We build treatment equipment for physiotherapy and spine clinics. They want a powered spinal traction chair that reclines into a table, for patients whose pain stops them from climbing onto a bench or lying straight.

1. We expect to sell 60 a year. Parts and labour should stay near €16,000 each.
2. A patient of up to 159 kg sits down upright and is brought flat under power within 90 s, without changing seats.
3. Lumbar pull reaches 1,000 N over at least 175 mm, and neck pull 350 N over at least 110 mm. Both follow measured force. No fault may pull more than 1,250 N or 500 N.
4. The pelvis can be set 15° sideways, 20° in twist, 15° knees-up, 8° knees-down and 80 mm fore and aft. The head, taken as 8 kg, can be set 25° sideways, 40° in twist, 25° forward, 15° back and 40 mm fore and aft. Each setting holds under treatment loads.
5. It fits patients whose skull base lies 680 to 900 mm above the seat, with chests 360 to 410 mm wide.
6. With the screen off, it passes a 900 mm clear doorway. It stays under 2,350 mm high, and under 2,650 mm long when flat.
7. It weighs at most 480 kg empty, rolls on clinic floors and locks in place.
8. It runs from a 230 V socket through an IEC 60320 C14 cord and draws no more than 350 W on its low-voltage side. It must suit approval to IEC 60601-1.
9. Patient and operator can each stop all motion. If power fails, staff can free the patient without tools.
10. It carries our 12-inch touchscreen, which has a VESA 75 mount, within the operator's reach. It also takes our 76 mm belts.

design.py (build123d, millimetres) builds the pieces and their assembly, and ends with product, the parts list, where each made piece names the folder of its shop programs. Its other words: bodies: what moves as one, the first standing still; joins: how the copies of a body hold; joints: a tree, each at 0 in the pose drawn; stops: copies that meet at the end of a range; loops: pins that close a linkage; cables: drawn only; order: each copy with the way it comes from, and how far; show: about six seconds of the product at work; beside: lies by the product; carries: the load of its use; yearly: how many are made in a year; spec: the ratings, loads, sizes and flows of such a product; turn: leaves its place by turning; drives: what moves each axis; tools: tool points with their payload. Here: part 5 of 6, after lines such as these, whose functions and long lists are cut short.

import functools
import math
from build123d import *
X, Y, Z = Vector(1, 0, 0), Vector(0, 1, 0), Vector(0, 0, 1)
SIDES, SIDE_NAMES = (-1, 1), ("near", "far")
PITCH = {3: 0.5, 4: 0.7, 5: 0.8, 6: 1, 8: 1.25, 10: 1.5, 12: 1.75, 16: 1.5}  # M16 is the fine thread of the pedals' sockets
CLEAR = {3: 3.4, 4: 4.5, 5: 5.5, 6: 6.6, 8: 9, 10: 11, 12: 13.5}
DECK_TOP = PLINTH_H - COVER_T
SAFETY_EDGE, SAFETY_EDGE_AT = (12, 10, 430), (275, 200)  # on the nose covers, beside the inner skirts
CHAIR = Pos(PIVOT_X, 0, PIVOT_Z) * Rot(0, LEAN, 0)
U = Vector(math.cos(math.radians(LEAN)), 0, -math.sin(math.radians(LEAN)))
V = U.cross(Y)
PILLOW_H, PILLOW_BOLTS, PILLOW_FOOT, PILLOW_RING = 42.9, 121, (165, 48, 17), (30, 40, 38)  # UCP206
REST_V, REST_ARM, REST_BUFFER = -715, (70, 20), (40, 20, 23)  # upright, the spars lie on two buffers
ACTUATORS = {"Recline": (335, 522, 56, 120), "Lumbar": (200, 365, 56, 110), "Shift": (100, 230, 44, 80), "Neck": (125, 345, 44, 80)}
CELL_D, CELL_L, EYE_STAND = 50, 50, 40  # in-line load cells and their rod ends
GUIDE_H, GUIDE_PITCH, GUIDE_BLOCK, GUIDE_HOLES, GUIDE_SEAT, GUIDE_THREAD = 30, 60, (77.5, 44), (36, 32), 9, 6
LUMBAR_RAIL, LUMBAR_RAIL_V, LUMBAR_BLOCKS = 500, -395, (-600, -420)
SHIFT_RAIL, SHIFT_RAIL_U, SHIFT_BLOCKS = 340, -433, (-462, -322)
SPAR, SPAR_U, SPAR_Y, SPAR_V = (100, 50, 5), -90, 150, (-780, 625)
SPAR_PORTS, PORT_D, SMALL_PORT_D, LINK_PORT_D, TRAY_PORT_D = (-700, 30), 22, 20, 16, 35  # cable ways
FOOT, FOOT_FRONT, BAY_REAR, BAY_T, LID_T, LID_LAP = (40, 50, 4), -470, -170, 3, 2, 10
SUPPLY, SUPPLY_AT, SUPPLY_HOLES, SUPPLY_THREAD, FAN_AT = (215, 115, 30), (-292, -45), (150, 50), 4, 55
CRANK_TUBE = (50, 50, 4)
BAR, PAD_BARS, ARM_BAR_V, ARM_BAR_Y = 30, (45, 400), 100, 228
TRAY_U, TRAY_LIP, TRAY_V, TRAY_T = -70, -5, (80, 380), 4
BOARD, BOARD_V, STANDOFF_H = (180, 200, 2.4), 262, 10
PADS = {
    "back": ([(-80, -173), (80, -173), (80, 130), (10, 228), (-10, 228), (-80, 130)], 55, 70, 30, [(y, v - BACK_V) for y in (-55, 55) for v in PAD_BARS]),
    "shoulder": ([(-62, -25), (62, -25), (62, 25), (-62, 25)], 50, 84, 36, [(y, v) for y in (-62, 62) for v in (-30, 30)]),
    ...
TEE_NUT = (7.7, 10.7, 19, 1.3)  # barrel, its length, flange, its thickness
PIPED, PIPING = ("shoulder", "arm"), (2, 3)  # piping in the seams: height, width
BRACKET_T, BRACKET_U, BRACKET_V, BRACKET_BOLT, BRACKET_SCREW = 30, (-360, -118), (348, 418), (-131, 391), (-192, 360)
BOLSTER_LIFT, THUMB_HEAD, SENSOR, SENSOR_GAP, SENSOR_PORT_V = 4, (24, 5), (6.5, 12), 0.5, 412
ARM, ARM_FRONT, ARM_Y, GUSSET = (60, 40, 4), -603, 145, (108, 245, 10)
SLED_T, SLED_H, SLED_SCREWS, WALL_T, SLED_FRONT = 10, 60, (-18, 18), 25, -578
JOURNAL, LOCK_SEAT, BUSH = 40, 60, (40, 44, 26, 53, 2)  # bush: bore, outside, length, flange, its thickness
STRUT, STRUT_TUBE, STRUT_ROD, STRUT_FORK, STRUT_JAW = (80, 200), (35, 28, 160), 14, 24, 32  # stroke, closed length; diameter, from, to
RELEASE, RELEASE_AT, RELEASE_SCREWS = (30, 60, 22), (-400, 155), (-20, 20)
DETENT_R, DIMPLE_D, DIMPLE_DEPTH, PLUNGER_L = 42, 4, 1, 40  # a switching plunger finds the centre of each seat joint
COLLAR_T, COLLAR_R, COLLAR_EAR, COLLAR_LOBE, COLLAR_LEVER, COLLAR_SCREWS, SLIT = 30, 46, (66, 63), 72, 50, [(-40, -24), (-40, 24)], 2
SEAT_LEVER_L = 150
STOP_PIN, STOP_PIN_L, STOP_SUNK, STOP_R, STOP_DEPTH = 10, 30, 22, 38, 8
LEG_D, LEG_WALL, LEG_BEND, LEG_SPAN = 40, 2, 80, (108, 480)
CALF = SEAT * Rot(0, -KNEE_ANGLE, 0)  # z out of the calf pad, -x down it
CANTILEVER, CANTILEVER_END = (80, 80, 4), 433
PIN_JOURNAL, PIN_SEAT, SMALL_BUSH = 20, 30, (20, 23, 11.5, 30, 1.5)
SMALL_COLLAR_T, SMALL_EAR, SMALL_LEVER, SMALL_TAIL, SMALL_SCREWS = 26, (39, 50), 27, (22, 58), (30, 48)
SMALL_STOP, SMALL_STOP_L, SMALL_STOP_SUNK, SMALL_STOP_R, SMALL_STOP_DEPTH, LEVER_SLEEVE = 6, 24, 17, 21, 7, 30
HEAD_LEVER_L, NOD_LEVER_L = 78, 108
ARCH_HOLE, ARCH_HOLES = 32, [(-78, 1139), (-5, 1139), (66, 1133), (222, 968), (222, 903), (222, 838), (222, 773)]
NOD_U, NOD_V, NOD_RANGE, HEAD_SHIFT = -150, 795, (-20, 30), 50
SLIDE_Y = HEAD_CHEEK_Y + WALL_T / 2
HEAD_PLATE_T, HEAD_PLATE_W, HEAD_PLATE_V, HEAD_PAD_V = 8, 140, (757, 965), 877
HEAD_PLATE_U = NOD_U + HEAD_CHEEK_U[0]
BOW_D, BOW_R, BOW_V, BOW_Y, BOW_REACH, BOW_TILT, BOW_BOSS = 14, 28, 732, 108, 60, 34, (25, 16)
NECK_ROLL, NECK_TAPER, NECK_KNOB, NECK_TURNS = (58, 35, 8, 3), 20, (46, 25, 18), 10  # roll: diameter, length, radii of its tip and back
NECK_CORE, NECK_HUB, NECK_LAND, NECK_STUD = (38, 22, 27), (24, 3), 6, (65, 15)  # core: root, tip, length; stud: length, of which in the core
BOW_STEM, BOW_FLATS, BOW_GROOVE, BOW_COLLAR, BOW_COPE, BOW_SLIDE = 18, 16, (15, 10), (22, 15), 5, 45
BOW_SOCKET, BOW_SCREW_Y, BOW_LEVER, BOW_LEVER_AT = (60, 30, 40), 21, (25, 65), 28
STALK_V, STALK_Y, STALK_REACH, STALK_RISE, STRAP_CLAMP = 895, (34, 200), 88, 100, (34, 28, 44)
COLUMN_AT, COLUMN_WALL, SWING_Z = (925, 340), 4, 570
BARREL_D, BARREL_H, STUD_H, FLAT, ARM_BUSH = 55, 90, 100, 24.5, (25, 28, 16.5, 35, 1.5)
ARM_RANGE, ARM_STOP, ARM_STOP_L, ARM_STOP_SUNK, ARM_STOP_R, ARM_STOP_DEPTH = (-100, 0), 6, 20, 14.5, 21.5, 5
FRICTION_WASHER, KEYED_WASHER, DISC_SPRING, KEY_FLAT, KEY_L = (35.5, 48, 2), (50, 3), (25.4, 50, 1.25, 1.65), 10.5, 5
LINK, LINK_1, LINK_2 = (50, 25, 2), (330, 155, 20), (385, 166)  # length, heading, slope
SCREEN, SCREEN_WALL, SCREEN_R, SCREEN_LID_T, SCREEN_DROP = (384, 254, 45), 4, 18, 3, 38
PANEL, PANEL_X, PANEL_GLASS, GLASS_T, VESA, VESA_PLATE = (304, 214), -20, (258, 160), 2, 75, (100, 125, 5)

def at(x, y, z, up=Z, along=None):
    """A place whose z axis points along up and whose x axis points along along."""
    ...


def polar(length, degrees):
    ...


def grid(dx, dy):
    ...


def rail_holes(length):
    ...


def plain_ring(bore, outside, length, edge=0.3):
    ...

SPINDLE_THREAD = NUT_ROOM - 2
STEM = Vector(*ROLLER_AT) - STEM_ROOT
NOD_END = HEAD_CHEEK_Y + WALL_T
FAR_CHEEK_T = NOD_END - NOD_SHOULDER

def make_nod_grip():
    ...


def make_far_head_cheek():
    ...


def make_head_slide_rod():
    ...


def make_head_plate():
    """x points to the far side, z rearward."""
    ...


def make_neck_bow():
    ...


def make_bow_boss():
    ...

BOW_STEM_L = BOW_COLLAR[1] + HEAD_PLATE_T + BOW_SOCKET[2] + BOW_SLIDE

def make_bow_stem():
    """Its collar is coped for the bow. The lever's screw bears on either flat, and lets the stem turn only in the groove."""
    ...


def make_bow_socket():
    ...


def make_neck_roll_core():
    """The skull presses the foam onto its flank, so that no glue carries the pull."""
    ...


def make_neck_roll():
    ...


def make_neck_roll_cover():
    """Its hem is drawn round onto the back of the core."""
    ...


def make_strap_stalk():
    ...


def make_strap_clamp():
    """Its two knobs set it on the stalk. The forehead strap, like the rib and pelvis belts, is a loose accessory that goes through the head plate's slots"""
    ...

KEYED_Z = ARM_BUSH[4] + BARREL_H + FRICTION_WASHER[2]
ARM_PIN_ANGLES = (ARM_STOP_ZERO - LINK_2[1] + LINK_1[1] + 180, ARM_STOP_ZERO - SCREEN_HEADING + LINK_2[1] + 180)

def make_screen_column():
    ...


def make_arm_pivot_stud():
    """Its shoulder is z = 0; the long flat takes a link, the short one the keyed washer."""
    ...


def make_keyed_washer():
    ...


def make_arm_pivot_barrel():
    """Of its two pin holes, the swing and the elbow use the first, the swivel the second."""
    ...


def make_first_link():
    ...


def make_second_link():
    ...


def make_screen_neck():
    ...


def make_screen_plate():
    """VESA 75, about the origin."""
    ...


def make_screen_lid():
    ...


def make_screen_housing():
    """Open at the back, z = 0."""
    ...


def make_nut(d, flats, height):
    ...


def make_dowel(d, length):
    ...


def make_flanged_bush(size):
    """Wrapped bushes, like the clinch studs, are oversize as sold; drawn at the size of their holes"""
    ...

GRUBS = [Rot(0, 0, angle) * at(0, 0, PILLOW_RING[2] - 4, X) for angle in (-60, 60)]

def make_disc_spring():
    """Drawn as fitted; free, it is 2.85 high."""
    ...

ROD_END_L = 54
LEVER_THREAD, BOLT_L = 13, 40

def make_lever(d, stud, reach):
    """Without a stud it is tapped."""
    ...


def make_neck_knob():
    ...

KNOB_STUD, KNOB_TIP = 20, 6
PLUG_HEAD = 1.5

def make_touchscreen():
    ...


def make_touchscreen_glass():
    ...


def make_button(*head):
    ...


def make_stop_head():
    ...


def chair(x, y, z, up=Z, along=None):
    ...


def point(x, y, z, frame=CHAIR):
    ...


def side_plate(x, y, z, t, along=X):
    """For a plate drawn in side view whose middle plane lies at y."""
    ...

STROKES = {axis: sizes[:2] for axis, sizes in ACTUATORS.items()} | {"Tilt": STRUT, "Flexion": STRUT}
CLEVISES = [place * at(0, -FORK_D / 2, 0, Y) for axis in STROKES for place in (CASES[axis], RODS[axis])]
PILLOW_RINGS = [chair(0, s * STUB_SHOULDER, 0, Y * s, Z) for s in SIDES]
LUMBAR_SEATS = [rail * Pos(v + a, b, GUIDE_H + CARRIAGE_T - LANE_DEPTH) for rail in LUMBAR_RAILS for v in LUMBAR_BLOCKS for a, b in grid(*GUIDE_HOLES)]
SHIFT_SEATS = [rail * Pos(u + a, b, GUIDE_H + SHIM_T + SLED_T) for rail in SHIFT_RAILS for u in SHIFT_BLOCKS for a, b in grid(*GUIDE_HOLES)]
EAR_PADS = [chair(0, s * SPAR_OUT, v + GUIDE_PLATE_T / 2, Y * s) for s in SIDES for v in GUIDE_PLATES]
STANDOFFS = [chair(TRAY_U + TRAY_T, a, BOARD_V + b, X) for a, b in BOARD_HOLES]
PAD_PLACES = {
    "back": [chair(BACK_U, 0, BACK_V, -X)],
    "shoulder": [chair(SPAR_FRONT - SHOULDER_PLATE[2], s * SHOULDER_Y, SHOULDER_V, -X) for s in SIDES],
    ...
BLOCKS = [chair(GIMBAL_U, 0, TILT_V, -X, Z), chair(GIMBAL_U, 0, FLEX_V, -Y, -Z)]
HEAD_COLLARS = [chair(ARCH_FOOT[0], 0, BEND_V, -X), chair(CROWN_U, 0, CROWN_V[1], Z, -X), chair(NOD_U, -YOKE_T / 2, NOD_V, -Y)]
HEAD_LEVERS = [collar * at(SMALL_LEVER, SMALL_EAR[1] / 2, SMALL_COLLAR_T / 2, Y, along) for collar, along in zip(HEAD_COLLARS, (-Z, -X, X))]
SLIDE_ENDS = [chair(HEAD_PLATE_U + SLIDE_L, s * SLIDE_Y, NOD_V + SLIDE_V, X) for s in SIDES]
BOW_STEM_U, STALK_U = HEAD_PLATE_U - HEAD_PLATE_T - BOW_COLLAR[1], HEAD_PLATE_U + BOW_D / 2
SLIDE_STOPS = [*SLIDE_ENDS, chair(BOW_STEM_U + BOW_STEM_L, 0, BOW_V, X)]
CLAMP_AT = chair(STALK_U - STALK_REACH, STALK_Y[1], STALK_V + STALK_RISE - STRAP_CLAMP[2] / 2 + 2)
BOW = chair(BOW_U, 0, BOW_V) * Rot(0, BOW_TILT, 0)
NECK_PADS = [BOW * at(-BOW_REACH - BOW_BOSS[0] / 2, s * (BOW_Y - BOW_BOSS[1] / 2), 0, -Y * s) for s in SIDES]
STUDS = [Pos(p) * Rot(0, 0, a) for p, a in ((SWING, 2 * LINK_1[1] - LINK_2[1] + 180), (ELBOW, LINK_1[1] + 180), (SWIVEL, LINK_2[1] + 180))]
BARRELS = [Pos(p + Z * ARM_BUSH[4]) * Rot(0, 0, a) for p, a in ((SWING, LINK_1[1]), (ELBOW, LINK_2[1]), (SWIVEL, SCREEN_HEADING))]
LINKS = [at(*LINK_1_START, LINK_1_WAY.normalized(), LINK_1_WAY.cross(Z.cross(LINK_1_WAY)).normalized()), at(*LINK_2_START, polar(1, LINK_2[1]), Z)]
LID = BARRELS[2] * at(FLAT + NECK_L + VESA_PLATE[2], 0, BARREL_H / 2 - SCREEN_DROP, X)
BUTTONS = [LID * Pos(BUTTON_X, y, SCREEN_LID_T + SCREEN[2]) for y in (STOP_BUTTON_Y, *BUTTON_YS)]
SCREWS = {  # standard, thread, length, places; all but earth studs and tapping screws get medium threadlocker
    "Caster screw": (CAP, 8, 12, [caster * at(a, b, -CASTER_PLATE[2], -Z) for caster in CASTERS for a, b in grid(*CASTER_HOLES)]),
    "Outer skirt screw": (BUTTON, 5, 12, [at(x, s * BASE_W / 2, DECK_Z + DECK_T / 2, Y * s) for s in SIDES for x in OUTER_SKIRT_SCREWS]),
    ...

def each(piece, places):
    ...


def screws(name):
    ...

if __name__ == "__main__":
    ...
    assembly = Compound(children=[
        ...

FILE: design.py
        CHAIR * side_plate(NOD_U, -SLIDE_Y, NOD_V, WALL_T) * make_nod_grip(),  # Nod grip-1
        CHAIR * side_plate(NOD_U, NOD_END - FAR_CHEEK_T / 2, NOD_V, FAR_CHEEK_T) * make_far_head_cheek(),  # Far head cheek-1
        *each(make_head_slide_rod(), [end * at(0, 0, 0, -Z) for end in SLIDE_ENDS]),  # Head slide rod
        *each(plain_ring(CLEAR[6], 22, 2, 0.1), SLIDE_STOPS),  # Slide stop washer
        chair(HEAD_PLATE_U - HEAD_PLATE_T, 0, 0, X) * make_head_plate(),  # Head plate-1
        chair(HEAD_PLATE_U, 0, BOW_V, X) * make_bow_socket(),  # Bow socket-1
        chair(HEAD_PLATE_U + BOW_LEVER_AT, BOW_FLATS / 2 + BOW_LEVER[0], BOW_V, Y) * make_lever(8, *BOW_LEVER),  # Bow lever-1
        chair(BOW_STEM_U, 0, BOW_V, X) * make_bow_stem(),  # Bow stem-1
        BOW * make_neck_bow(),  # Neck bow-1
        *each(make_bow_boss(), [pad * Pos(0, 0, -BOW_BOSS[1]) for pad in NECK_PADS]),  # Bow boss
        *each(plain_ring(0, 12, NECK_STUD[0], 1), [pad * at(0, 0, NECK_STUD[1], -Z) for pad in NECK_PADS]),  # Neck pad screw
        *each(make_neck_knob(), [pad * at(0, 0, -BOW_BOSS[1] - NECK_TURNS * PITCH[12], -Z) for pad in NECK_PADS]),  # Neck knob
        *each(make_neck_roll_core(), NECK_PADS),  # Neck roll core
        *each(make_neck_roll(), NECK_PADS),  # Neck roll
        *each(make_neck_roll_cover(), NECK_PADS),  # Neck roll cover
        chair(STALK_U, 0, STALK_V) * make_strap_stalk(),  # Strap stalk-1
        CLAMP_AT * Pos(0, 0, -STRAP_CLAMP[2] / 2) * make_strap_clamp(),  # Strap clamp-1
        Pos(*COLUMN_AT, DECK_TOP) * make_screen_column(),  # Screen column-1
        *each(make_arm_pivot_stud(), STUDS),  # Arm pivot stud
        *each(make_arm_pivot_barrel(), BARRELS),  # Arm pivot barrel
        *each(make_flanged_bush(ARM_BUSH), [barrel * end for barrel in BARRELS for end in (at(0, 0, 0, -Z), Pos(0, 0, BARREL_H))]),  # Arm bush
        *each(make_dowel(ARM_STOP, ARM_STOP_L), [barrel * Pos(polar(ARM_STOP_R, ARM_PIN_ANGLES[k]) + Z * (ARM_STOP_SUNK - ARM_STOP_L)) for barrel, k in zip(BARRELS, (0, 0, 1))]),  # Arm stop pin
        *each(plain_ring(*FRICTION_WASHER, 0.1), [barrel * Pos(0, 0, BARREL_H) for barrel in BARRELS]),  # Friction washer
        *each(make_keyed_washer(), [stud * Pos(0, 0, KEYED_Z) for stud in STUDS]),  # Keyed washer
        *each(make_disc_spring(), [stud * Pos(0, 0, KEYED_Z + KEYED_WASHER[1]) for stud in STUDS]),  # Disc spring
        LINKS[0] * make_first_link(),  # First link-1
        LINKS[1] * make_second_link(),  # Second link-1
        BARRELS[2] * at(FLAT, 0, BARREL_H / 2, X, Z) * make_screen_neck(),  # Screen neck-1
        LID * Pos(0, 0, -VESA_PLATE[2]) * make_screen_plate(),  # Screen plate-1
        LID * make_screen_lid(),  # Screen lid-1
        LID * Pos(0, 0, SCREEN_LID_T) * make_screen_housing(),  # Screen housing-1
        LID * Pos(0, 0, SCREEN_LID_T) * make_touchscreen(),  # Touchscreen computer-1
        LID * Pos(PANEL_X, 0, SCREEN_LID_T + SCREEN[2] - GLASS_T) * make_touchscreen_glass(),  # Touchscreen glass-1
        BUTTONS[0] * make_button(),  # Stop button-1
        BUTTONS[0] * Pos(0, 0, 3) * make_stop_head(),  # Stop button head-1
        *each(make_button((16, 4)), BUTTONS[1:]),  # Push button
        *each(make_nut(16, 19, 4), [p * at(0, 0, -SCREEN_WALL, -Z) for p in BUTTONS]),  # Button nut
        *screws("Caster screw"),  # Caster screw
        *screws("Outer skirt screw"),  # Outer skirt screw
        *screws("Inner skirt screw"),  # Inner skirt screw
        *screws("Tie screw"),  # Tie screw
        *screws("Shroud screw"),  # Shroud screw
        *screws("Cradle screw"),  # Cradle screw
        *screws("Pillow block screw"),  # Pillow block screw
        *screws("Supply screw"),  # Supply screw
        *screws("Inlet screw"),  # Inlet screw
        *screws("Earth stud"),  # Earth stud
        *screws("Lid earth stud"),  # Lid earth stud
        *screws("Bond screw"),  # Bond screw
        *screws("Bay lid screw"),  # Bay lid screw
        *screws("Lumbar rail screw"),  # Lumbar rail screw
        *screws("Lumbar block screw"),  # Lumbar block screw
        *screws("Shift rail screw"),  # Shift rail screw
        *screws("Shift block screw"),  # Shift block screw
        *screws("Lumbar cell screw"),  # Lumbar cell screw
        *screws("Neck cell screw"),  # Neck cell screw
        *screws("Sled screw"),  # Sled screw
        *screws("Tilt shaft screw"),  # Tilt shaft screw
        *screws("Flexion shaft screw"),  # Flexion shaft screw
        *screws("Drum screw"),  # Drum screw
        *screws("Flange screw"),  # Flange screw
        *screws("Seat collar screw"),  # Seat collar screw
        *screws("Strut crank screw"),  # Strut crank screw
        *screws("Tilt anchor screw"),  # Tilt anchor screw
        *screws("Release screw"),  # Release screw
        *screws("Seat cheek screw"),  # Seat cheek screw
        *screws("Seat rib screw"),  # Seat rib screw
        *screws("End cap screw"),  # End cap screw
        *screws("Back pad screw"),  # Back pad screw
        *screws("Shoulder pad screw"),  # Shoulder pad screw
        *screws("Head pad screw"),  # Head pad screw
        *screws("Arm pad screw"),  # Arm pad screw
        *screws("Arm spacer screw"),  # Arm spacer screw
        *screws("Underarm pad screw"),  # Underarm pad screw
        *screws("Post screw"),  # Post screw
        *screws("Post end screw"),  # Post end screw
        *screws("Bracket screw"),  # Bracket screw
        *screws("Arm plug screw"),  # Arm plug screw
        *screws("Guide plate screw"),  # Guide plate screw
        *screws("Ball bush screw"),  # Ball bush screw
        *screws("Neck lug screw"),  # Neck lug screw
        *screws("Board screw"),  # Board screw
        *screws("Box screw"),  # Box screw
        *screws("Emergency lever screw"),  # Emergency lever screw
        *screws("Guide rod screw"),  # Guide rod screw
        *screws("Bend shaft screw"),  # Bend shaft screw
        *screws("Head collar screw"),  # Head collar screw
        *screws("Crown screw"),  # Crown screw
        *screws("Crown cap screw"),  # Crown cap screw
        *screws("Spindle screw"),  # Spindle screw
        *screws("Hub screw"),  # Hub screw
        *screws("Handle screw"),  # Handle screw
        *screws("Nod shaft screw"),  # Nod shaft screw
        *screws("Nod grip screw"),  # Nod grip screw
        *screws("Slide stop screw"),  # Slide stop screw
        *screws("Slide rod screw"),  # Slide rod screw
        *screws("Bow socket screw"),  # Bow socket screw
        *screws("VESA screw"),  # VESA screw
        *screws("Screen lid screw"),  # Screen lid screw
    ])


# ---------------------------------------------------------------- product

STEEL, ALLOY, SHAFT = "mild steel S235", "aluminium 6061-T6", "steel C45"
BLACK, GREY, BRIGHT, VINYL_BLACK = "#1b1c20 paint", "#c4c5cb paint", "aluminium", "#26272e plastic"
PAD_NAMES = [f"{kind.capitalize()} pad" for kind in PADS]
MADE = {  # material and finish
    (STEEL, BLACK): [
        "Deck", "Base beam", "Cross beam", "Upright", "Brace", "Saddle", "Anchor lug", "Shroud tab", "Socket tab", "Screen tab", "Outer skirt", "Inner skirt", "Near tail cover", "Far tail cover",
        "Near spar", "Far spar", "Ear pad", "Foot tube", "Foot cross tube", "Inlet plate", "Bay wall", "Bay floor", "Bay lid", "Crank tube", "Crank lug", "Lumbar lug", "Pivot plate", "Frame web",
        "Pad bar", "Underarm bar", "Shoulder plate", "Controller tray", "Rear box", "Box end", "Neck lug", "Carriage plate", "Carriage arm", "Carriage gusset", "Cell hanger",
        "Shift bracket", "Sled side", "Seat rib", "Seat pan", "Leg tube", "Roller stem", "Roller axle", "Crosshead", "Cantilever", "Cantilever keel", "Front bend post",
        "Rear bend post", "Screen column", "First link", "Second link", "Screen neck", "Screen plate", "Rest arm", "Lumbar rail pad", "Shift rail pad", "Belt eye", "Rod sleeve",
        "Arm pad plate", "Arm pad spacer", "Seat cross tube", "Flexion lug"],
    ("structural steel S355", BLACK): ["Pivot stub", "Arm pivot stud", "Arm pivot barrel", "Tilt anchor"],
    ("structural steel S355", "zinc steel"): ["Seat spindle", "Spindle flange", "Rotation stop", "Strut crank"],
    (STEEL, GREY): ["Front tie", "Near nose cover", "Far nose cover", "Shroud"],
    (SHAFT, "nickel"): ["Tilt shaft", "Flexion shaft", "Bend shaft", "Nod shaft", "Crown spindle", "Clevis pin"],
    ("alloy steel 42CrMo4", "nickel"): ["Seat lock collar", "Head lock collar"],
    ("hardened shaft steel", "chrome"): ["Guide rod"],
    ("stainless steel 304", "stainless steel"): [
        "Bolster rod", "End cap", "Head slide rod", "Head plate", "Neck bow", "Bow boss", "Strap stalk", "Underarm pin", "Underarm crank", "Underarm post", "Keyed washer", "Ear shim", "Sled shim",
        "Bow stem"],
    (ALLOY, BRIGHT): [
        "Lower guide plate", "Upper guide plate", "Underarm bracket", "Gimbal block", "Rotation drum", "Near seat cheek", "Far seat cheek", "Seat plate", "Arch",
        "Crown housing", "Crown outer spacer", "Crown inner spacer", "Crown sleeve", "Crown cap", "Yoke hub", "Yoke", "Near head cheek", "Far head cheek", "Strap clamp",
        "Bow socket", "Neck roll core"],
    (ALLOY, BLACK): ["Sled front wall", "Sled rear wall", "Yoke handle", "Yoke grip", "Nod grip"],
    ("aluminium 5052-H32", "white paint"): ["Screen lid"],
    ("PETG", "white plastic"): ["Screen housing"],
    ("plywood", BLACK): [f"{pad} board" for pad in PAD_NAMES],
    ("foam", VINYL_BLACK): [f"{pad} foam" for pad in PAD_NAMES] + ["Seat foam", "Bolster foam", "Foot roller", "Neck roll", "Cradle"],  # the bare ones are self-skinning
    ("leather", VINYL_BLACK): [f"{pad} cover" for pad in PAD_NAMES] + ["Seat cover", "Bolster sleeve", "Neck roll cover", "Short calf strap", "Long calf strap"],
    ("FR4", "green"): ["Controller board"],
}


def thread(d, start, end, male=False, pitch=None):
    return {"male": male, "d": d, "pitch": pitch or PITCH[d], "from": list(start), "to": list(end)}


def unit(name, finish, material, grams, *threads):
    return {"bought": name, "finish": finish, "material": material, "grams": grams, **({"threads": list(threads)} if threads else {})}


def actuator(axis, newtons, speed, amps, grams):
    name = f"electric linear actuator 24 V {amps} A, {newtons} N, {speed} mm/s, stroke {ACTUATORS[axis][0]}, self-locking worm and screw, safety nut, Hall counter, end switches"
    name += ", Bowden quick release with descent brake" * (axis != "Shift") + ", one-way: freed, the rod can only run out" * (axis == "Lumbar")
    return {f"{axis} actuator": unit(name, "black plastic", "aluminium and steel", grams[0]), f"{axis} actuator rod": unit(name, "stainless steel", "stainless steel", grams[1])}


def strut(axis, kind):
    name = f"rigid-locking {kind}, stroke {STRUT[0]}, brake valve holds 10 kN, damped when freed, Bowden release"
    return {f"{axis} strut": unit(name, "black paint", "steel", 620), f"{axis} strut rod": unit(name, "chrome", "steel", 290)}


def guide(axis, length):
    name = f"profile rail 20, {length} long, with two carriages, 17.8 kN"
    holes = [thread(5, (a, b, GUIDE_H), (a, b, GUIDE_H - GUIDE_THREAD)) for a, b in grid(*GUIDE_HOLES)]
    return {f"{axis} rail": unit(name, "ground steel", "bearing steel", round(2.2 * length)), f"{axis} rail block": unit(name, "ground steel", "bearing steel", 300, *holes)}


def lever(d, stud, reach, grams):
    return unit(f"adjustable clamping lever with thrust ball bearing M{d} x {stud}, {reach} long", "black paint", "zinc and steel", grams, thread(d, (0, 0, 0), (0, 0, -stud), True))


def load_cell(newtons):
    return unit(f"in-line load cell {newtons} N, two separate bridges of 2 mV/V, eight cores, M12", "stainless steel", "stainless steel", 520, thread(12, (0, 0, 0), (0, 0, 23)), thread(12, (0, 0, CELL_L), (0, 0, CELL_L - 23)))


def dowel(d, length, grams):
    return unit(f"hardened dowel pin {d} m6 x {length}, steel, ISO 8734", "ground steel", "hardened steel, 60 HRC", grams)


def ribbed(size, grams):
    return unit(f"ribbed tube end plug for tube {' x '.join(map(str, size))}", "black plastic", "polyethylene", grams) | {"flexible": True}


def bush(size, grams):
    return unit(f"flanged PTFE-lined wrapped bush {size[0]} x {size[1]} x {size[2]}", "bronze", "bronze", grams)


CASTER, PILLOW, PEDAL_UNIT = "heavy swivel castor with total lock on a fixed pedal, 100 x 40 PU, plate 100 x 85, 350 kg", "pillow block bearing UCP206, sealed", "foot switch 24 V 2 A with lead and M12 plug"
ROCKER, RELEASE_UNIT = "snap-in two-pole mains switch 250 V 16 A, cut-out 28.5 x 22", "Bowden release lever for a locking strut"
EMERGENCY_UNIT = "sprung Bowden lever for actuators' quick releases, for one or two cables"
TAPER, COMPUTER = "taper roller bearing 32008", "12 inch touchscreen panel computer 24 V 20 W, VESA 75"
STOP_BUTTON, PUSH_BUTTON = "emergency stop button 16 mm, 30 head, twist release, 2 NC, 24 V 3 A", "panel push button 16 mm, 1 NO, 24 V 1 A"
BUTTON_THREAD = thread(16, (0, 0, 0), (0, 0, -14), True, 1)
BOUGHT = {
    **{name: {"bought": f"{standard} {'M' * (standard != 'TAPPING')}{d}x{length}"} for name, (standard, d, length, _) in SCREWS.items()},
    **actuator("Recline", 10000, 5, 7, (3600, 1300)), **actuator("Lumbar", 4500, 8, 5, (2900, 900)), **actuator("Shift", 2500, 9, 3, (1300, 450)), **actuator("Neck", 2500, 9, 3, (1550, 750)),
    **guide("Lumbar", LUMBAR_RAIL), **guide("Shift", SHIFT_RAIL), **strut("Tilt", "hydraulic strut"), **strut("Flexion", "gas traction strut, pulls 600 N"),
    "Release lever": unit(RELEASE_UNIT, "black plastic", "zinc and PA6", 110, *(thread(5, (0, y, 0), (0, y, 12)) for y in RELEASE_SCREWS)), "Release lever handle": unit(RELEASE_UNIT, "black plastic", "PA6", 15),
    "Emergency lever": unit(EMERGENCY_UNIT, "black plastic", "zinc and PA6", 110), "Emergency lever handle": unit(EMERGENCY_UNIT, "#c0281e plastic", "PA6", 15),
    "Bolster sensor": unit(f"inductive proximity switch {SENSOR[0]} x {SENSOR[1]}, 2 mm, PNP NC, 24 V 100 mA", "stainless steel", "stainless steel", 3),
    "Bolster screw": unit(f"flat knurled thumb screw DIN 653 M6 x {BRACKET_T}", "stainless steel", "stainless steel", 24, thread(6, (0, 0, 0), (0, 0, -BRACKET_T), True)),
    "Centre switch": unit("ball plunger M10 with position switch 24 V 20 mA", "stainless steel", "stainless steel", 20, thread(10, (0, 0, 2), (0, 0, PLUNGER_L - 8), True)),
    "Rest buffer": unit("rubber buffer 40 x 20 with steel stud M8 x 23", "black rubber", "rubber NR", 50, thread(8, (0, 0, 0), (0, 0, -REST_BUFFER[2]), True)),
    "Caster fork": unit(CASTER, "zinc steel", "zinc steel", 1350), "Caster wheel": unit(CASTER, "grey plastic", "polyurethane", 450),
    "Pillow block": unit(PILLOW, "black paint", "cast iron", 1100),
    "Pillow block ring": unit(PILLOW, "bright steel", "bearing steel", 140, *(thread(6, *(point(0, 0, d / 2, grub) for d in PILLOW_RING[1::-1])) for grub in GRUBS)),
    "Ring set screw": {"bought": "ISO4026 M6x6"}, "Pillow block washer": {"bought": "ISO7089 M12"}, "Rail block washer": {"bought": "ISO7089 M5"},
    "Cover stud": {"bought": "STUD M5x20"}, "Cover nut": {"bought": "ISO4032 M5"}, "Earth nut": {"bought": "ISO4032 M5"}, "Clevis clip": {"bought": "DIN6799 9"},
    "Gimbal stop pin": dowel(STOP_PIN, STOP_PIN_L, 18.5), "Head stop pin": dowel(SMALL_STOP, SMALL_STOP_L, 5.3), "Arm stop pin": dowel(ARM_STOP, ARM_STOP_L, 4.4),
    "Bend stop pin": dowel(STOP_PIN, STOP_PIN_L, 18.5), "Crank dowel": dowel(STOP_PIN, STOP_PIN_L, 18.5), "Guide plate dowel": dowel(SMALL_STOP, SMALL_STOP_L, 5.3),
    "Crown bearing outer ring": {"bought": "BEARING 6204"}, "Crown bearing inner ring": {"bought": "BEARING 6204"},
    "Taper bearing cup": unit(TAPER, "bright steel", "bearing steel", 90), "Taper bearing cone": unit(TAPER, "bright steel", "bearing steel", 180),
    "Spindle lock nut": unit("bearing lock nut KM8, M40 x 1.5, self-locking", "bright steel", "steel", 85, thread(JOURNAL, (0, 0, 0), (0, 0, 9), pitch=1.5)),
    "Gimbal bush": bush(BUSH, 65), "Head bush": bush(SMALL_BUSH, 12), "Arm bush": bush(ARM_BUSH, 20), "Lug bush": unit("PTFE-lined wrapped bush 12 x 14 x 15", "bronze", "bronze", 5),
    "Friction washer": unit("friction lining washer 35.5 x 48 x 2", "dark grey plastic", "moulded friction lining", 3), "Disc spring": unit("disc spring DIN 2093 C 50 x 25.4 x 1.25", "blackened steel", "spring steel", 14),
    "Ball bush": unit("flanged linear ball bush LMK25UU", "bright steel", "bearing steel", 300),
    "Rod end": unit("rod end M12 male with jam nut, bore 12", "zinc steel", "steel", 110, thread(12, (0, 0, EYE_STAND), (0, 0, ROD_END_L), True)),
    "Lumbar load cell": load_cell(5000), "Neck load cell": load_cell(2500),
    "Seat lock lever": lever(12, COLLAR_EAR[1], SEAT_LEVER_L, 420), "Long lock lever": lever(10, LEVER_SLEEVE + SMALL_EAR[1], HEAD_LEVER_L, 190),
    "Nod lock lever": lever(10, SMALL_EAR[1], NOD_LEVER_L, 220), "Bar lever": lever(10, BAR, HEAD_LEVER_L, 160),
    "Bow lever": unit(f"adjustable clamping lever M8 x {BOW_LEVER[0]}, {BOW_LEVER[1]} long", "black paint", "zinc and steel", 90, thread(8, (0, 0, 0), (0, 0, -BOW_LEVER[0]), True)),
    "Bracket lever": unit(f"adjustable clamping lever, tapped M8, {HEAD_LEVER_L} long", "chrome", "zinc and steel", 110, thread(8, (0, 0, 0), (0, 0, LEVER_THREAD))),
    "Bracket bolt": unit(f"carriage bolt DIN 603 M8 x {BOLT_L}", "zinc steel", "steel", 21, thread(8, (0, 0, -18), (0, 0, -BOLT_L), True)),

    "Neck pad screw": unit(f"stud bolt DIN 976 M12 x {NECK_STUD[0]}, steel 8.8", "zinc steel", "steel", 48, thread(12, (0, 0, 0), (0, 0, NECK_STUD[0]), True)),
    "Neck knob": unit(f"fluted knob {NECK_KNOB[0]}, tapped M12", "black plastic", "PA6 and brass", 40, thread(12, (0, 0, 0), (0, 0, NECK_KNOB[2]))),
    "Post washer": unit("large washer ISO 7094 M8", "zinc steel", "steel", 13), "Roller washer": unit("plain washer ISO 7089 M24", "zinc steel", "steel", 32),
    "Lever sleeve": unit("spacer sleeve 10.5 x 18 x 30", "zinc steel", "steel", 40),
    "Cradle spacer": unit("aluminium spacer 6.4 x 12 x 8", "aluminium", "aluminium", 2),
    "Star knob": unit("star knob 40, M8x20", "black plastic", "PA6 and steel", 30, thread(8, (0, 0, 0), (0, 0, -KNOB_STUD), True)),
    **dict.fromkeys(("Slide stop washer", "Cradle washer"), unit("large washer ISO 7094 M6", "zinc steel", "steel", 5)),
    "Tee nut": unit("tee nut M6 x 12, four prongs, steel", "zinc steel", "steel", 4.5, thread(6, (0, 0, TEE_NUT[3]), (0, 0, -TEE_NUT[1]))),
    "Spar plug": ribbed(SPAR, 20), "Cantilever plug": ribbed(CANTILEVER, 25), "Crank plug": ribbed(CRANK_TUBE, 10),
    "Arm plug": unit(f"ribbed expanding end plug with nut M8 for tube {ARM[0]} x {ARM[1]} x {ARM[2]}", "black plastic", "polyethylene", 14, thread(8, (0, 0, PLUG_HEAD), (0, 0, -13))) | {"flexible": True},
    "Leg plug": ribbed((LEG_D, LEG_WALL), 6), "Arch plug": ribbed((ARCH_HOLE + 3, 1.5), 5),
    **{f"{name} grommet": unit(f"push-in rubber grommet for a hole of {hole} in a wall of {wall}", "black rubber", "rubber EPDM", grams)
       for name, hole, wall, grams in (("Spar", PORT_D, SPAR[2], 2), ("Tray", TRAY_PORT_D, TRAY_T, 3), ("Small", SMALL_PORT_D, BAY_T, 2), ("Link", LINK_PORT_D, LINK[2], 1))},
    "Power supply": unit("enclosed medical power supply 115 / 230 V to 24 V 350 W with fan", "aluminium", "aluminium", 760, *(thread(4, (a, b, 0), (a, b, SUPPLY_THREAD)) for a, b in grid(*SUPPLY_HOLES))),
    "Hand switch": unit("patient's hand switch 24 V 2 A, momentary, 2 NC, with coiled lead and magnet", "black plastic", "ABS", 120),
    "Mains inlet": unit("IEC 60320 C14 inlet 250 V 10 A with cord lock, drawer for two fuses 5 x 20, cut-out 27.5 x 32", "black plastic", "PA6 V0", 18),
    "Mains switch": unit(ROCKER, "black plastic", "PA66", 11), "Mains switch rocker": unit(ROCKER, "black plastic", "PA66", 4),
    "Standoff": unit("hexagon standoff M3x10, male and female", "brass", "brass", 2, thread(3, (0, 0, 0), (0, 0, -5), True), thread(3, (0, 0, STANDOFF_H), (0, 0, STANDOFF_H - 7))),
    "Pedal socket": unit("keyed M12 connector with its plug, panel thread M16 x 1.5", "nickel", "brass", 30, thread(16, (0, 0, 0), (0, 0, -10), True)),
    "Screen socket": unit("keyed M12 connector with its plug, 8 poles, panel thread M16 x 1.5", "nickel", "brass", 30, thread(16, (0, 0, 0), (0, 0, -10), True)),
    "Safety edge": unit(f"pressure-sensitive safety edge {SAFETY_EDGE[0]} x {SAFETY_EDGE[1]}, {SAFETY_EDGE[2]} long, self-adhesive, with end resistor and lead", "black rubber", "rubber EPDM", 60),
    "Pedal": unit(PEDAL_UNIT, "black paint", "zinc", 450), "Pedal treadle": unit(PEDAL_UNIT, "grey plastic", "PA6", 120),
    "Touchscreen computer": unit(COMPUTER, "black plastic", "aluminium", 2300, *(thread(4, (a, b, 0), (a, b, 10)) for a, b in grid(VESA, VESA))),
    "Touchscreen glass": unit(COMPUTER, "#8a6a50 plastic", "glass", 150),
    "Stop button": unit(STOP_BUTTON, "black plastic", "PA6", 15, BUTTON_THREAD), "Stop button head": unit(STOP_BUTTON, "#c0281e plastic", "PA6", 5),
    "Push button": unit(PUSH_BUTTON, "black plastic", "PA6", 10, BUTTON_THREAD),
    "Strap buckle": unit("rectangular ring for 76 mm straps", "stainless steel", "stainless steel", 60),
    "Strap rivet": unit("double cap rivet 12", "nickel", "brass", 1),
    **{f"{name} piping": unit("upholstery piping 3", VINYL_BLACK, "soft PVC", grams) for name, grams in (("Shoulder pad", 4), ("Arm pad", 4), ("Seat", 4))},
    "Button nut": unit("panel nut M16 x 1", "nickel", "brass", 3, thread(16, (0, 0, 0), (0, 0, 4), pitch=1)),
}
PIECES = {name: {"folder": name.lower().replace(" ", "_"), "material": material, "finish": finish} for (material, finish), names in MADE.items() for name in names} | BOUGHT
PIECES["Seat spindle"]["threads"] = [thread(JOURNAL, (0, 0, 0), (0, 0, SPINDLE_THREAD + 1), True, 1.5)]
PIECES["Bow boss"]["threads"] = [thread(12, (0, 0, 0), (0, 0, BOW_BOSS[1]))]

BODIES = {name: [] for name in ("base", "frame", "lumbar carriage", "sled", "tilt block", "seat spindle", "seat", "neck carriage", "arch", "yoke", "head cheeks", "head rest", "neck bow",
                                "first link", "second link", "screen", *(f"{axis.lower()} {part}" for axis in STROKES for part in ("case", "rod")),
                                *(f"{side} {part}" for side in SIDE_NAMES for part in ("underarm", "bracket", "bolster", "neck pad")))}
JOINS = []


def put(body, copies, way=Z, travel=60, join=None, to=()):
    """One step of the order. It also books the copies to their body, and their join to those named in to."""
    copies = copies.split(", ") if isinstance(copies, str) else copies
    for copy, owner in zip(copies, body if isinstance(body, tuple) else [body] * len(copies)):
        if not copy.startswith("@"):
            BODIES[owner].append(copy)
    JOINS.extend([copy, other, join] for copy in copies for other in (to.split(", ") if to else ()))
    return {"put": copies, "from": [round(v, 6) for v in way.normalized()], "travel": travel}


def weld(body, copies, way, to, travel=60):
    return put(body, copies, way, travel, "weld", to)


def press(body, copies, way, to, travel=40):
    return put(body, copies, way, travel, "press", to)


def snap(body, copies, way, to):
    return put(body, copies, way, 20, "snap", to)


def threaded(body, strap, cover):
    BODIES[body].append(strap)
    JOINS.append([strap, cover, "sew"])
    return {"put": [strap], "in_place": "threaded"}


def way_of(place, axis=Z):
    return (place * Pos(axis)).position - place.position


def run(name, first, last):
    return [f"{name}-{k}" for k in range(first, last + 1)]


def screwed(body, name, first=1, last=None):
    """Steps for those screws, one for each direction."""
    length, places = SCREWS[name][2:]
    ways = {}
    for k in range(first, (last or len(places)) + 1):
        ways.setdefault(tuple(round(v, 6) for v in way_of(places[k - 1])), []).append(f"{name}-{k}")
    return [put(body, copies, Vector(way), length + 2) for way, copies in ways.items()]


def group(name, *steps):
    return {"group": name, "steps": [s for step in steps for s in (step if isinstance(step, list) else [step])]}


def along_path(body, copies, *moves):
    return {**put(body, copies, moves[0], moves[0].length), "path": [list(move) for move in moves]}


def pinned(axis, part):
    k, body = 2 * list(STROKES).index(axis) + 1 + (part == "rod"), f"{axis.lower()} {part}"
    return [put(body, f"Clevis pin-{k}", -way_of(CLEVISES[k - 1]), 40), put(body, f"Clevis clip-{k}", -way_of(CLEVISES[k - 1], X), 15)]


def drive(axis, way, travel, kind="actuator", first="case"):
    return [put((f"{axis.lower()} case", f"{axis.lower()} rod"), f"{axis} {kind}-1, {axis} {kind} rod-1", way, travel), *pinned(axis, first)]


def rail(axis, k, bodies, way, along, holes, blocks, shifts):
    """The screws that lie under the blocks go in last, with the blocks run aside."""
    names = run(f"{axis} rail block", 2 * k - 1, 2 * k)
    free, covered = ([f"{axis} rail screw-{n}" for n, x in enumerate(holes, (k - 1) * len(holes) + 1) if any(abs(x - b) < GUIDE_BLOCK[0] / 2 + 5 for b in blocks) == under] for under in (False, True))
    return [put((bodies[0], bodies[1], bodies[1]), [f"{axis} rail-{k}", *names], way), put(bodies[0], free, way, 40),
            {**put(bodies[0], covered, way, 40), "aside": {name: list(along * shift) for name, shift in zip(names, shifts)}}]


TEE_NUTS = [(kind, k) for kind in PADS for k in range(1, len(PAD_PLACES[kind]) + 1) for _ in PADS[kind][4]]


def pad(body, kind, k=1):
    name, out = f"{kind.capitalize()} pad", way_of(PAD_PLACES[kind][k - 1])
    board, foam, cover = (f"{name} {part}-{k}" for part in ("board", "foam", "cover"))
    nuts = [f"Tee nut-{n}" for n, owner in enumerate(TEE_NUTS, 1) if owner == (kind, k)]
    JOINS.extend([[foam, board, "glue"], [cover, board, "glue"]])  # the cover's hem is stapled too
    piping = [put(body, f"{name} piping-{k}", out, 60, "sew", cover)] if kind in PIPED else []
    return group(f"{kind} pad {k}", put(body, board), press(body, nuts, out, board), put(body, foam, out), put(body, cover, out, 100), piping)


def studded(copy, first, last, way):
    return group(copy, put("base", copy), press("base", run("Cover stud", first, last), way, copy))


def underarm(k, s):
    """The crank goes into the bar, and the bracket with its pads onto the crank's post."""
    crank, body, bolster = (f"{SIDE_NAMES[k - 1]} {part}" for part in ("underarm", "bracket", "bolster"))
    washer = lambda n, way: [put(crank, f"Post washer-{n}", way, 10), *screwed(crank, "Post end screw", n, n)]
    return [
        group(crank, put(crank, f"Underarm crank-{k}"), weld(crank, f"Underarm pin-{k}", -V, f"Underarm crank-{k}"), weld(crank, f"Underarm post-{k}", V, f"Underarm crank-{k}"), screwed(crank, "Post screw", k, k)),
        group(bolster, put(bolster, f"Bolster foam-{k}"), put(bolster, f"Bolster sleeve-{k}", V, 260, "glue", f"Bolster foam-{k}"), put(bolster, f"Bolster rod-{k}", V, 300, "glue", f"Bolster foam-{k}"),
              put(bolster, f"End cap-{k}", -V), screwed(bolster, "End cap screw", k, k)),
        pad(body, "arm", k), pad(body, "underarm", k),
        group(f"arm rest {k}", put(body, f"Arm pad plate-{k}"), weld(body, f"Arm pad spacer-{k}", -Y * s, f"Arm pad plate-{k}"), put("", f"@arm pad {k}", Y * s), screwed(body, "Arm pad screw", 4 * k - 3, 4 * k)),
        group(body, put(body, f"Underarm bracket-{k}"), put(body, f"Bracket bolt-{k}", -Y * s, BOLT_L + 2), put(body, f"Bracket lever-{k}", Y * s, 15),
              screwed(body, "Bracket screw", k, k), put(body, f"Bolster sensor-{k}", V, 30, "glue", f"Underarm bracket-{k}"),
              put("", f"@underarm pad {k}", V), screwed(body, "Underarm pad screw", 2 * k - 1, 2 * k), put("", f"@arm rest {k}", Y * s), screwed(body, "Arm spacer screw", 2 * k - 1, 2 * k),
              put("", f"@{bolster}", -V), put(body, f"Bolster screw-{k}", Y * s, BRACKET_T + 2)),
        along_path("", f"@{crank}", V * (BAR + 2), Y * s * 100), *washer(k, -V), put("frame", f"Bar lever-{k}", U, BAR + 2), along_path("", f"@{body}", V * 60, Y * s * 100), *washer(k + 2, V)]


def gimbal_block(body, k):
    block, crank, out = f"Gimbal block-{k}", f"Strut crank-{k}", way_of(BLOCKS[k - 1])
    return group(f"gimbal block {k}", put(body, block), press(body, f"Gimbal bush-{2 * k - 1}", -out, block), press(body, f"Gimbal bush-{2 * k}", out, block),
                 press(body, f"Gimbal stop pin-{k}", -out, block), press(body, run("Crank dowel", 2 * k - 1, 2 * k), out, block),
                 put(body, crank, out), screwed(body, "Strut crank screw", 4 * k - 3, 4 * k), press(body, f"Lug bush-{k + 2}", out, crank))


def neck_pad(k, s):
    body, screw, core = f"{SIDE_NAMES[k - 1]} neck pad", f"Neck pad screw-{k}", f"Neck roll core-{k}"
    return group(body, put(body, core), put(body, f"Neck roll-{k}", -Y * s, 30, "glue", core), put(body, f"Neck roll cover-{k}", -Y * s, 40, "glue", core), put(body, screw, Y * s, 20, "glue", core))


def dowelled(k):
    """The dowels slip through the guide plate into its pads, and place it before its screws go in."""
    return [put("frame", f"Ear shim-{k}, Ear shim-{k + 2}", V, 30), *(press("frame", f"Guide plate dowel-{n}", way_of(EAR_PADS[n - 1]), f"Ear pad-{n}") for n in (k, k + 2)),
            *screwed("frame", "Guide plate screw", 4 * k - 3, 4 * k)]


def head_lock(body, k):
    collar, side = HEAD_COLLARS[k - 1], way_of(HEAD_LEVERS[k - 1])
    handle = [put(body, f"Lever sleeve-{k}", side, 20), put(body, f"Long lock lever-{k}", side, 82)] if k < 3 else [put(body, "Nod lock lever-1", side, 52)]
    return [put(body, f"Head lock collar-{k}", way_of(collar)), *screwed(body, "Head collar screw", 2 * k - 1, 2 * k), *handle]


def bushed(body, k):
    barrel = f"Arm pivot barrel-{k}"
    return [press(body, f"Arm bush-{2 * k - 1}", -Z, barrel), press(body, f"Arm bush-{2 * k}", Z, barrel), press(body, f"Arm stop pin-{k}", -Z, barrel), put(body, f"Friction washer-{k}", Z, 10, "glue", barrel)]


def capped(body, k):
    """The swing has a knob, so that the arm lifts off by hand."""
    last = [put(body, "Star knob-4", Z, 22)] if k == 1 else screwed(body, "End cap screw", 10 - k, 10 - k)
    return [put(body, f"Keyed washer-{k}"), put(body, f"Disc spring-{k}"), put(body, f"End cap-{10 - k}"), *last]


SPARS, CALF_UP, OUT = "Near spar-1, Far spar-1", way_of(CALF, X), way_of(LID)
ORDER = group(
    "chair",
    # Welds are MIG fillets, and each weldment is coated whole; the stainless head plate is TIG welded and left bright.
    group("base frame",
          put("base", "Base beam-1"), weld("base", "Cross beam-1, Cross beam-2", Y, "Base beam-1"), weld("base", "Base beam-2", Y, "Cross beam-1, Cross beam-2"),
          weld("base", "Anchor lug-1, Socket tab-1", Z, "Cross beam-2"), weld("base", "Rest arm-1", Y, "Base beam-1"), weld("base", "Rest arm-2", -Y, "Base beam-2"),
          [step for k in (1, 2) for step in (
              weld("base", f"Deck-{k}", Z, f"Base beam-{k}"), weld("base", f"Upright-{k}", Z, f"Deck-{k}"), weld("base", f"Brace-{k}", X + Z, f"Deck-{k}, Upright-{k}"),
              weld("base", f"Saddle-{k}", Z, f"Upright-{k}"), weld("base", run("Shroud tab", 2 * k - 1, 2 * k), Z, f"Deck-{k}"))],
          weld("base", "Screen tab-1", -Y, "Upright-2"), weld("base", "Screen column-1", Z, "Deck-2"), weld("base", "Arm pivot stud-1", Z, "Screen column-1")),
    group("wheeled base", put("", "@base frame"), [put("base", f"Caster fork-{k}, Caster wheel-{k}", -Z) for k in range(1, 5)], screwed("base", "Caster screw"),
          put("base", "Inner skirt-1", Y), put("base", "Inner skirt-2", -Y), screwed("base", "Inner skirt screw"), put("base", "Front tie-1", -X), screwed("base", "Tie screw"),
          put("base", "Pedal socket-1, Pedal socket-2", X, 15), put("base", "Screen socket-1", -X, 15), put("base", "Rest buffer-1, Rest buffer-2", -U, 25), press("base", "Lug bush-1", Y, "Anchor lug-1"), screwed("base", "Bond screw", 2, 2)),
    group("frame weldment",
          put("frame", "Near spar-1"), weld("frame", "Foot cross tube-1, Frame web-1, Controller tray-1", Y, "Near spar-1"),
          weld("frame", "Far spar-1", Y, "Foot cross tube-1, Frame web-1, Controller tray-1"), weld("frame", "Lumbar lug-1", V, "Foot cross tube-1"),
          weld("frame", "Crank tube-1", U, SPARS), weld("frame", "Crank lug-1", U, "Crank tube-1"), weld("frame", "Pad bar-1, Pad bar-2, Underarm bar-1, Shoulder plate-1", -U, SPARS),
          weld("frame", "Foot tube-1, Lumbar rail pad-1", -U, "Near spar-1"), weld("frame", "Foot tube-2, Lumbar rail pad-2", -U, "Far spar-1"), weld("frame", "Inlet plate-1", -U, "Foot tube-1, Foot tube-2"),
          weld("frame", "Bay wall-1", V, "Foot tube-1, Foot tube-2"), weld("frame", "Bay floor-1", -V, "Inlet plate-1, Bay wall-1"),
          weld("frame", "Pivot plate-1, Ear pad-1, Ear pad-2, Belt eye-1", -Y, "Near spar-1"), weld("frame", "Pivot plate-2, Ear pad-3, Ear pad-4, Belt eye-2", Y, "Far spar-1"),
          weld("frame", "Pivot stub-1", -Y, "Pivot plate-1"), weld("frame", "Pivot stub-2", Y, "Pivot plate-2")),
    group("carriage weldment",
          put("lumbar carriage", "Carriage plate-1"), weld("lumbar carriage", "Carriage arm-1, Carriage arm-2", -U, "Carriage plate-1"),
          [weld("lumbar carriage", f"Carriage gusset-{k}", V - U, f"Carriage plate-1, Carriage arm-{k}") for k in (1, 2)],
          [weld("lumbar carriage", f"Shift rail pad-{k}", -Y * s, f"Carriage arm-{k}") for k, s in ((1, -1), (2, 1))],
          weld("lumbar carriage", "Cell hanger-1, Shift bracket-1", U, "Carriage plate-1")),
    group("lumbar carriage",
          put("", "@carriage weldment"), drive("Shift", -V, 150), press("lumbar carriage", "Arm plug-1", -U, "Carriage arm-1", 15), press("lumbar carriage", "Arm plug-2", -U, "Carriage arm-2", 15),
          screwed("lumbar carriage", "Arm plug screw"),
          [step for k, s in ((1, -1), (2, 1)) for step in rail("Shift", k, ("lumbar carriage", "sled"), -Y * s, U, [SHIFT_RAIL_U + u for u in rail_holes(SHIFT_RAIL)], SHIFT_BLOCKS, (-60, -78))]),
    group("lumbar cell", put("lumbar carriage", "Lumbar load cell-1"), put("lumbar carriage", "Rod end-1", -V, 20)),
    group("bay lid", put("frame", "Bay lid-1"), screwed("frame", "Lid earth stud"), put("frame", "Earth nut-2", -V, 15)),
    group("reclining frame",
          put("", "@frame weldment"), put("frame", "Power supply-1", V), screwed("frame", "Supply screw"), put("frame", "Mains inlet-1", -U), screwed("frame", "Inlet screw"),
          put("frame", "Mains switch-1, Mains switch rocker-1", -U), screwed("frame", "Earth stud"), put("frame", "Earth nut-1", V, 15), put("", "@bay lid", V), screwed("frame", "Bay lid screw"),
          [step for k, s, spar in zip((1, 2), SIDES, SPARS.split(", ")) for step in (
              press("frame", f"Spar plug-{2 * k - 1}", -V, spar), press("frame", f"Spar plug-{2 * k}", V, spar), press("frame", f"Crank plug-{k}", Y * s, "Crank tube-1"),
              snap("frame", run("Spar grommet", 2 * k - 1, 2 * k), -Y * s, spar))],
          snap("frame", run("Tray grommet", 1, 2), U, "Controller tray-1"), snap("frame", "Small grommet-1", U, "Bay wall-1"), press("frame", "Lug bush-2", Y, "Crank lug-1"), screwed("frame", "Bond screw", 1, 1),
          [step for k in (1, 2) for step in rail("Lumbar", k, ("frame", "lumbar carriage"), -U, V, [LUMBAR_RAIL_V + v for v in rail_holes(LUMBAR_RAIL)], LUMBAR_BLOCKS, (85, 85))],
          put("", "@lumbar carriage", -U, 300), put("lumbar carriage", run("Rail block washer", 1, 16), -U, 10), screwed("lumbar carriage", "Lumbar block screw"),
          along_path("", "@lumbar cell", -V * 50, U * 200), screwed("lumbar carriage", "Lumbar cell screw"), drive("Lumbar", U, 150), pinned("Lumbar", "rod"),
          [step for k, s in ((1, -1), (2, 1)) for step in (put(("base", "frame"), f"Pillow block-{k}, Pillow block ring-{k}", Y * s), 
                                                          *(put("frame", f"Ring set screw-{n}", way_of(PILLOW_RINGS[k - 1] * grub), 10) for n, grub in enumerate(GRUBS, 2 * k - 1)))]),
    put("", "@wheeled base"), put("", "@reclining frame", Z, 900), put("base", run("Pillow block washer", 1, 4), Z, 10), screwed("base", "Pillow block screw"),
    drive("Recline", X + Z, 100), pinned("Recline", "rod"),
    gimbal_block("tilt block", 1), gimbal_block("seat spindle", 2),
    group("spindle", put("seat spindle", "Seat spindle-1"), weld("seat spindle", "Spindle flange-1", V, "Seat spindle-1"), weld("seat spindle", "Rotation stop-1", -V, "Spindle flange-1")),
    group("drum",
          put("tilt block", "Rotation drum-1"), put(("tilt block", "seat spindle"), "Taper bearing cup-2, Taper bearing cone-2", V),
          put(("tilt block", "seat spindle"), "Taper bearing cup-1, Taper bearing cone-1", -V), put("tilt block", "Seat lock collar-1", V), screwed("tilt block", "Seat collar screw"),
          put("tilt block", "Seat lock lever-1", -Y, 65), put("", "@spindle", V, 120), put("seat spindle", "Spindle lock nut-1", -V, 20), put("tilt block", "Centre switch-2", U, 25),
          put("", "@gimbal block 1", -V), screwed("tilt block", "Drum screw"), put("", "@gimbal block 2", V), screwed("seat spindle", "Flange screw")),
    group("sled",
          put("sled", "Sled side-1"), put("sled", "Sled front wall-1, Sled rear wall-1", Y), put("sled", "Sled side-2", Y), screwed("sled", "Sled screw"), put("sled", "Rod end-2, Centre switch-1", U, 30)),
    put("", "@sled", V, 150), put("sled", run("Sled shim", 1, 4), V), screwed("sled", "Shift block screw"), pinned("Shift", "rod"),
    along_path("", "@drum", -U * 8, V * 200), along_path("sled", "Tilt anchor-1", -U * 45, V * 52, Y * 260), screwed("sled", "Tilt anchor screw"), put("sled", "Tilt shaft-1", -U, 320), screwed("sled", "Tilt shaft screw"),
    drive("Tilt", V, 40, "strut"), pinned("Tilt", "rod"), drive("Flexion", V, 60, "strut", "rod"),
    put("seat", "Far seat cheek-1", Y), put("seat", "Near seat cheek-1", V), put("seat", "Flexion shaft-1", -Y, 230), along_path("seat", run("Flexion shaft screw", 1, 2), U * 62, V * 300),
    put("seat", "Centre switch-3", Y, 30), put("seat", "Seat plate-1", V), screwed("seat", "Seat cheek screw"),
    [put("seat", f"Release lever-{k}, Release lever handle-{k}", -V, 30) for k in (1, 2)], screwed("seat", "Release screw"),
    group("seat frame",
          put("seat", "Seat pan-1"), weld("seat", "Seat rib-1", U - V, "Seat pan-1"), weld("seat", "Seat cross tube-1", Y, "Seat rib-1"), weld("seat", "Flexion lug-1", Y, "Seat cross tube-1", 250),
          weld("seat", "Seat rib-2", Y, "Seat pan-1, Seat cross tube-1"), weld("seat", "Belt eye-3", -Y, "Seat rib-1"), weld("seat", "Belt eye-4", Y, "Seat rib-2"), weld("seat", "Leg tube-1", U, "Seat rib-1, Seat rib-2"),
          weld("seat", "Roller stem-1", STEM.X * U + STEM.Y * V, "Leg tube-1"), weld("seat", "Roller axle-1", -Y, "Roller stem-1", 200)),
    group("seat cushion", put("seat", "Seat foam-1", join="glue", to="Seat cover-1"), {**put("seat", "Seat cover-1", U, join="glue", to="Seat pan-1"), "along": "Seat foam-1"},
          [put("seat", f"Seat piping-{k}", Y * s, 10, "sew", "Seat cover-1") for k, s in ((1, -1), (2, 1))]),
    group("calf strap", put("seat", "Strap buckle-1"), *(threaded("seat", f"{name} calf strap-1", "Seat cover-1") for name in ("Short", "Long")), press("seat", "Strap rivet-1", way_of(CALF), "Short calf strap-1")),
    group("seat",
          put("", "@seat frame"), press("seat", "Leg plug-1, Leg plug-2", CALF_UP, "Leg tube-1", 15),
          put("", "@seat cushion", V - U, 100), put("", "@calf strap", way_of(CALF), 80),
          [step for k, s in ((1, -1), (2, 1)) for step in (
              put("seat", f"Roller washer-{k}", Y * s, 140, "glue", f"Foot roller-{k}"), put("seat", f"Foot roller-{k}", Y * s, 140, "glue", "Roller axle-1"), put("seat", f"End cap-{k + 2}", Y * s))],
          screwed("seat", "End cap screw", 3, 4)),
    put("", "@seat", V, 150), [along_path("seat", run("Seat rib screw", 2 * k - 1, 2 * k), -V * 35, Y * s * 200) for k, s in ((1, -1), (2, 1))], pinned("Flexion", "case"),
    underarm(1, -1), underarm(2, 1), pad("frame", "back"), pad("frame", "shoulder", 1), pad("frame", "shoulder", 2), pad("head rest", "head"),
    put("", "@back pad 1", -U), screwed("frame", "Back pad screw"), put("", "@shoulder pad 1", -U), put("", "@shoulder pad 2", -U), screwed("frame", "Shoulder pad screw"),
    put("frame", run("Standoff", 1, len(STANDOFFS)), U, 10), put("frame", "Controller board-1", U, 80), screwed("frame", "Board screw"),
    group("lower guide", put("frame", "Lower guide plate-1"), put("frame", "Ball bush-1, Ball bush-2", -V), screwed("frame", "Ball bush screw", 1, 8), put("frame", "Neck lug-1", V), screwed("frame", "Neck lug screw")),
    group("upper guide", put("frame", "Upper guide plate-1"), put("frame", "Ball bush-3, Ball bush-4", V), screwed("frame", "Ball bush screw", 9, 16)),
    put("", "@lower guide", U, 150), dowelled(1), put("frame", "Rod sleeve-1, Rod sleeve-2", V), drive("Neck", U, 150),
    group("neck cell", put("neck carriage", "Neck load cell-1"), put("neck carriage", "Rod end-3", -V, 20)), put("", "@neck cell", V), pinned("Neck", "rod"),
    put("", "@upper guide", V, 260), dowelled(2),
    group("neck weldment",
          put("neck carriage", "Crosshead-1"), weld("neck carriage", "Cantilever-1", U, "Crosshead-1"), weld("neck carriage", "Cantilever keel-1", -V, "Cantilever-1"),
          weld("neck carriage", "Front bend post-1, Rear bend post-1", V, "Cantilever-1")),
    group("rear box", put("frame", "Rear box-1"), weld("frame", "Box end-1", -V, "Rear box-1"), weld("frame", "Box end-2", V, "Rear box-1"),
          snap("frame", "Link grommet-5", Y, "Rear box-1")),
    put("", "@rear box", U, 230), screwed("frame", "Box screw"), put("frame", "Hand switch-1", Y, 30, "magnet", "Rear box-1"),
    [put("frame", f"Emergency lever-{k}, Emergency lever handle-{k}", Y, 30) for k in (1, 2)], screwed("frame", "Emergency lever screw"),
    group("yoke",
          put("yoke", "Yoke-1"), press("yoke", "Head bush-3", -Y, "Yoke-1"), press("yoke", "Head bush-4, Head stop pin-2", Y, "Yoke-1"), head_lock("yoke", 3),
          put("yoke", "Yoke hub-1", V), screwed("yoke", "Hub screw"), press("yoke", "Head stop pin-1", V, "Yoke hub-1"),
          put("yoke", "Yoke handle-1", V), put("yoke", "Yoke grip-1", -V), screwed("yoke", "Handle screw"),
          put("head cheeks", "Far head cheek-1", Y), put("head cheeks", "Near head cheek-1", -Y), put("head cheeks", "Nod shaft-1", -Y, 130), screwed("head cheeks", "Nod shaft screw"),
          put("head cheeks", "Nod grip-1", -Y), screwed("head cheeks", "Nod grip screw")),
    group("arch",
          put("arch", "Arch-1"), press("arch", "Head bush-1", -U, "Arch-1"), press("arch", "Head bush-2, Bend stop pin-1", U, "Arch-1"), head_lock("arch", 1),
          press("arch", run("Arch plug", 1, len(ARCH_HOLES)), -Y, "Arch-1"), press("arch", run("Arch plug", len(ARCH_HOLES) + 1, 2 * len(ARCH_HOLES)), Y, "Arch-1"),
          put("arch", "Crown housing-1", -U), screwed("arch", "Crown screw"),
          put(("arch", "yoke"), "Crown bearing outer ring-1, Crown bearing inner ring-1", V, 90), put(("arch", "yoke"), "Crown outer spacer-1, Crown inner spacer-1", V, 75),
          put(("arch", "yoke"), "Crown bearing outer ring-2, Crown bearing inner ring-2", V), head_lock("arch", 2), put("yoke", "Crown spindle-1", V, 145),
          put("yoke", "Crown sleeve-1", -V), along_path("", "@yoke", -V * 27, -Y * 200), screwed("yoke", "Spindle screw"), put("yoke", "Crown cap-1", V), screwed("yoke", "Crown cap screw")),
    group("neck carriage",
          put("", "@neck weldment"), press("neck carriage", "Cantilever plug-1", U, "Cantilever-1"), put("neck carriage", "Guide rod-1, Guide rod-2", -V), screwed("neck carriage", "Guide rod screw"),
          along_path("", "@arch", -U * 7, V * 100), put("neck carriage", "Bend shaft-1", -U, 260), screwed("neck carriage", "Bend shaft screw")),
    put("", "@neck carriage", V, 650), along_path("neck carriage", "Neck cell screw-1", V * 100, Y * 300),
    # The lower ball bushes' screws are only finger-tight so far: with the rods run right down, they are tightened from below.
    put("neck carriage", "End cap-5, End cap-6", -V, 20), screwed("neck carriage", "End cap screw", 5, 6),
    neck_pad(1, -1), neck_pad(2, 1),
    group("neck bow",
          put("neck bow", "Neck bow-1"), weld("neck bow", "Bow stem-1", U, "Neck bow-1"), weld("neck bow", "Bow boss-1, Bow boss-2", way_of(BOW, -X), "Neck bow-1"),
          [step for k, (side, s) in enumerate(zip(SIDE_NAMES, SIDES), 1) for step in (
              put("", f"@{side} neck pad", -Y * s, NECK_STUD[0]), put(f"{side} neck pad", f"Neck knob-{k}", Y * s, 20, "glue", f"Neck pad screw-{k}"))]),
    group("head rest",
          put("head rest", "Head plate-1"), weld("head rest", "Strap stalk-1", U, "Head plate-1"), put("head rest", "Bow socket-1", U), screwed("head rest", "Bow socket screw"),
          put("head rest", "Head slide rod-1, Head slide rod-2", U, 15), screwed("head rest", "Slide rod screw"), put("", "@head pad 1", -U), screwed("head rest", "Head pad screw"),
          put("", "@neck bow", -U, BOW_STEM_L), put("neck bow", "Slide stop washer-3", U, 10), screwed("neck bow", "Slide stop screw", 3, 3), put("head rest", "Bow lever-1", Y, 30),
          put("head rest", "Strap clamp-1", V), put("head rest", "Star knob-2", -U, 22), put("head rest", "Star knob-3", U, 22)),
    put("", "@head rest", -U, 140), put("head rest", "Slide stop washer-1, Slide stop washer-2", U, 10), screwed("head rest", "Slide stop screw", 1, 2), put("head cheeks", "Star knob-1", V, 22),
    studded("Shroud-1", 13, 14, -Y), studded("Shroud-2", 15, 16, Y), put("", "@Shroud-1", -Y, 22), put("", "@Shroud-2", Y, 22),
    put("base", "Cover nut-13, Cover nut-14", Y, 15), put("base", "Cover nut-15, Cover nut-16", -Y, 15),
    [step for k, (name, lift) in enumerate((("Near nose", 22), ("Far nose", 22), ("Near tail", 22), ("Far tail", 560))) for step in (
        studded(f"{name} cover-1", 3 * k + 1, 3 * k + 3, Z), along_path("", f"@{name} cover-1", Z * lift, Y * SIDES[k % 2] * 250))],
    [put("base", f"Safety edge-{k}", Y * s, 60, "glue", f"{side} nose cover-1") for k, s, side in ((1, -1, "Near"), (2, 1, "Far"))],
    put("base", run("Cover nut", 1, 12), -Z, 10), put("base", "Outer skirt-1", -Y), put("base", "Outer skirt-2", Y), screwed("base", "Outer skirt screw"),
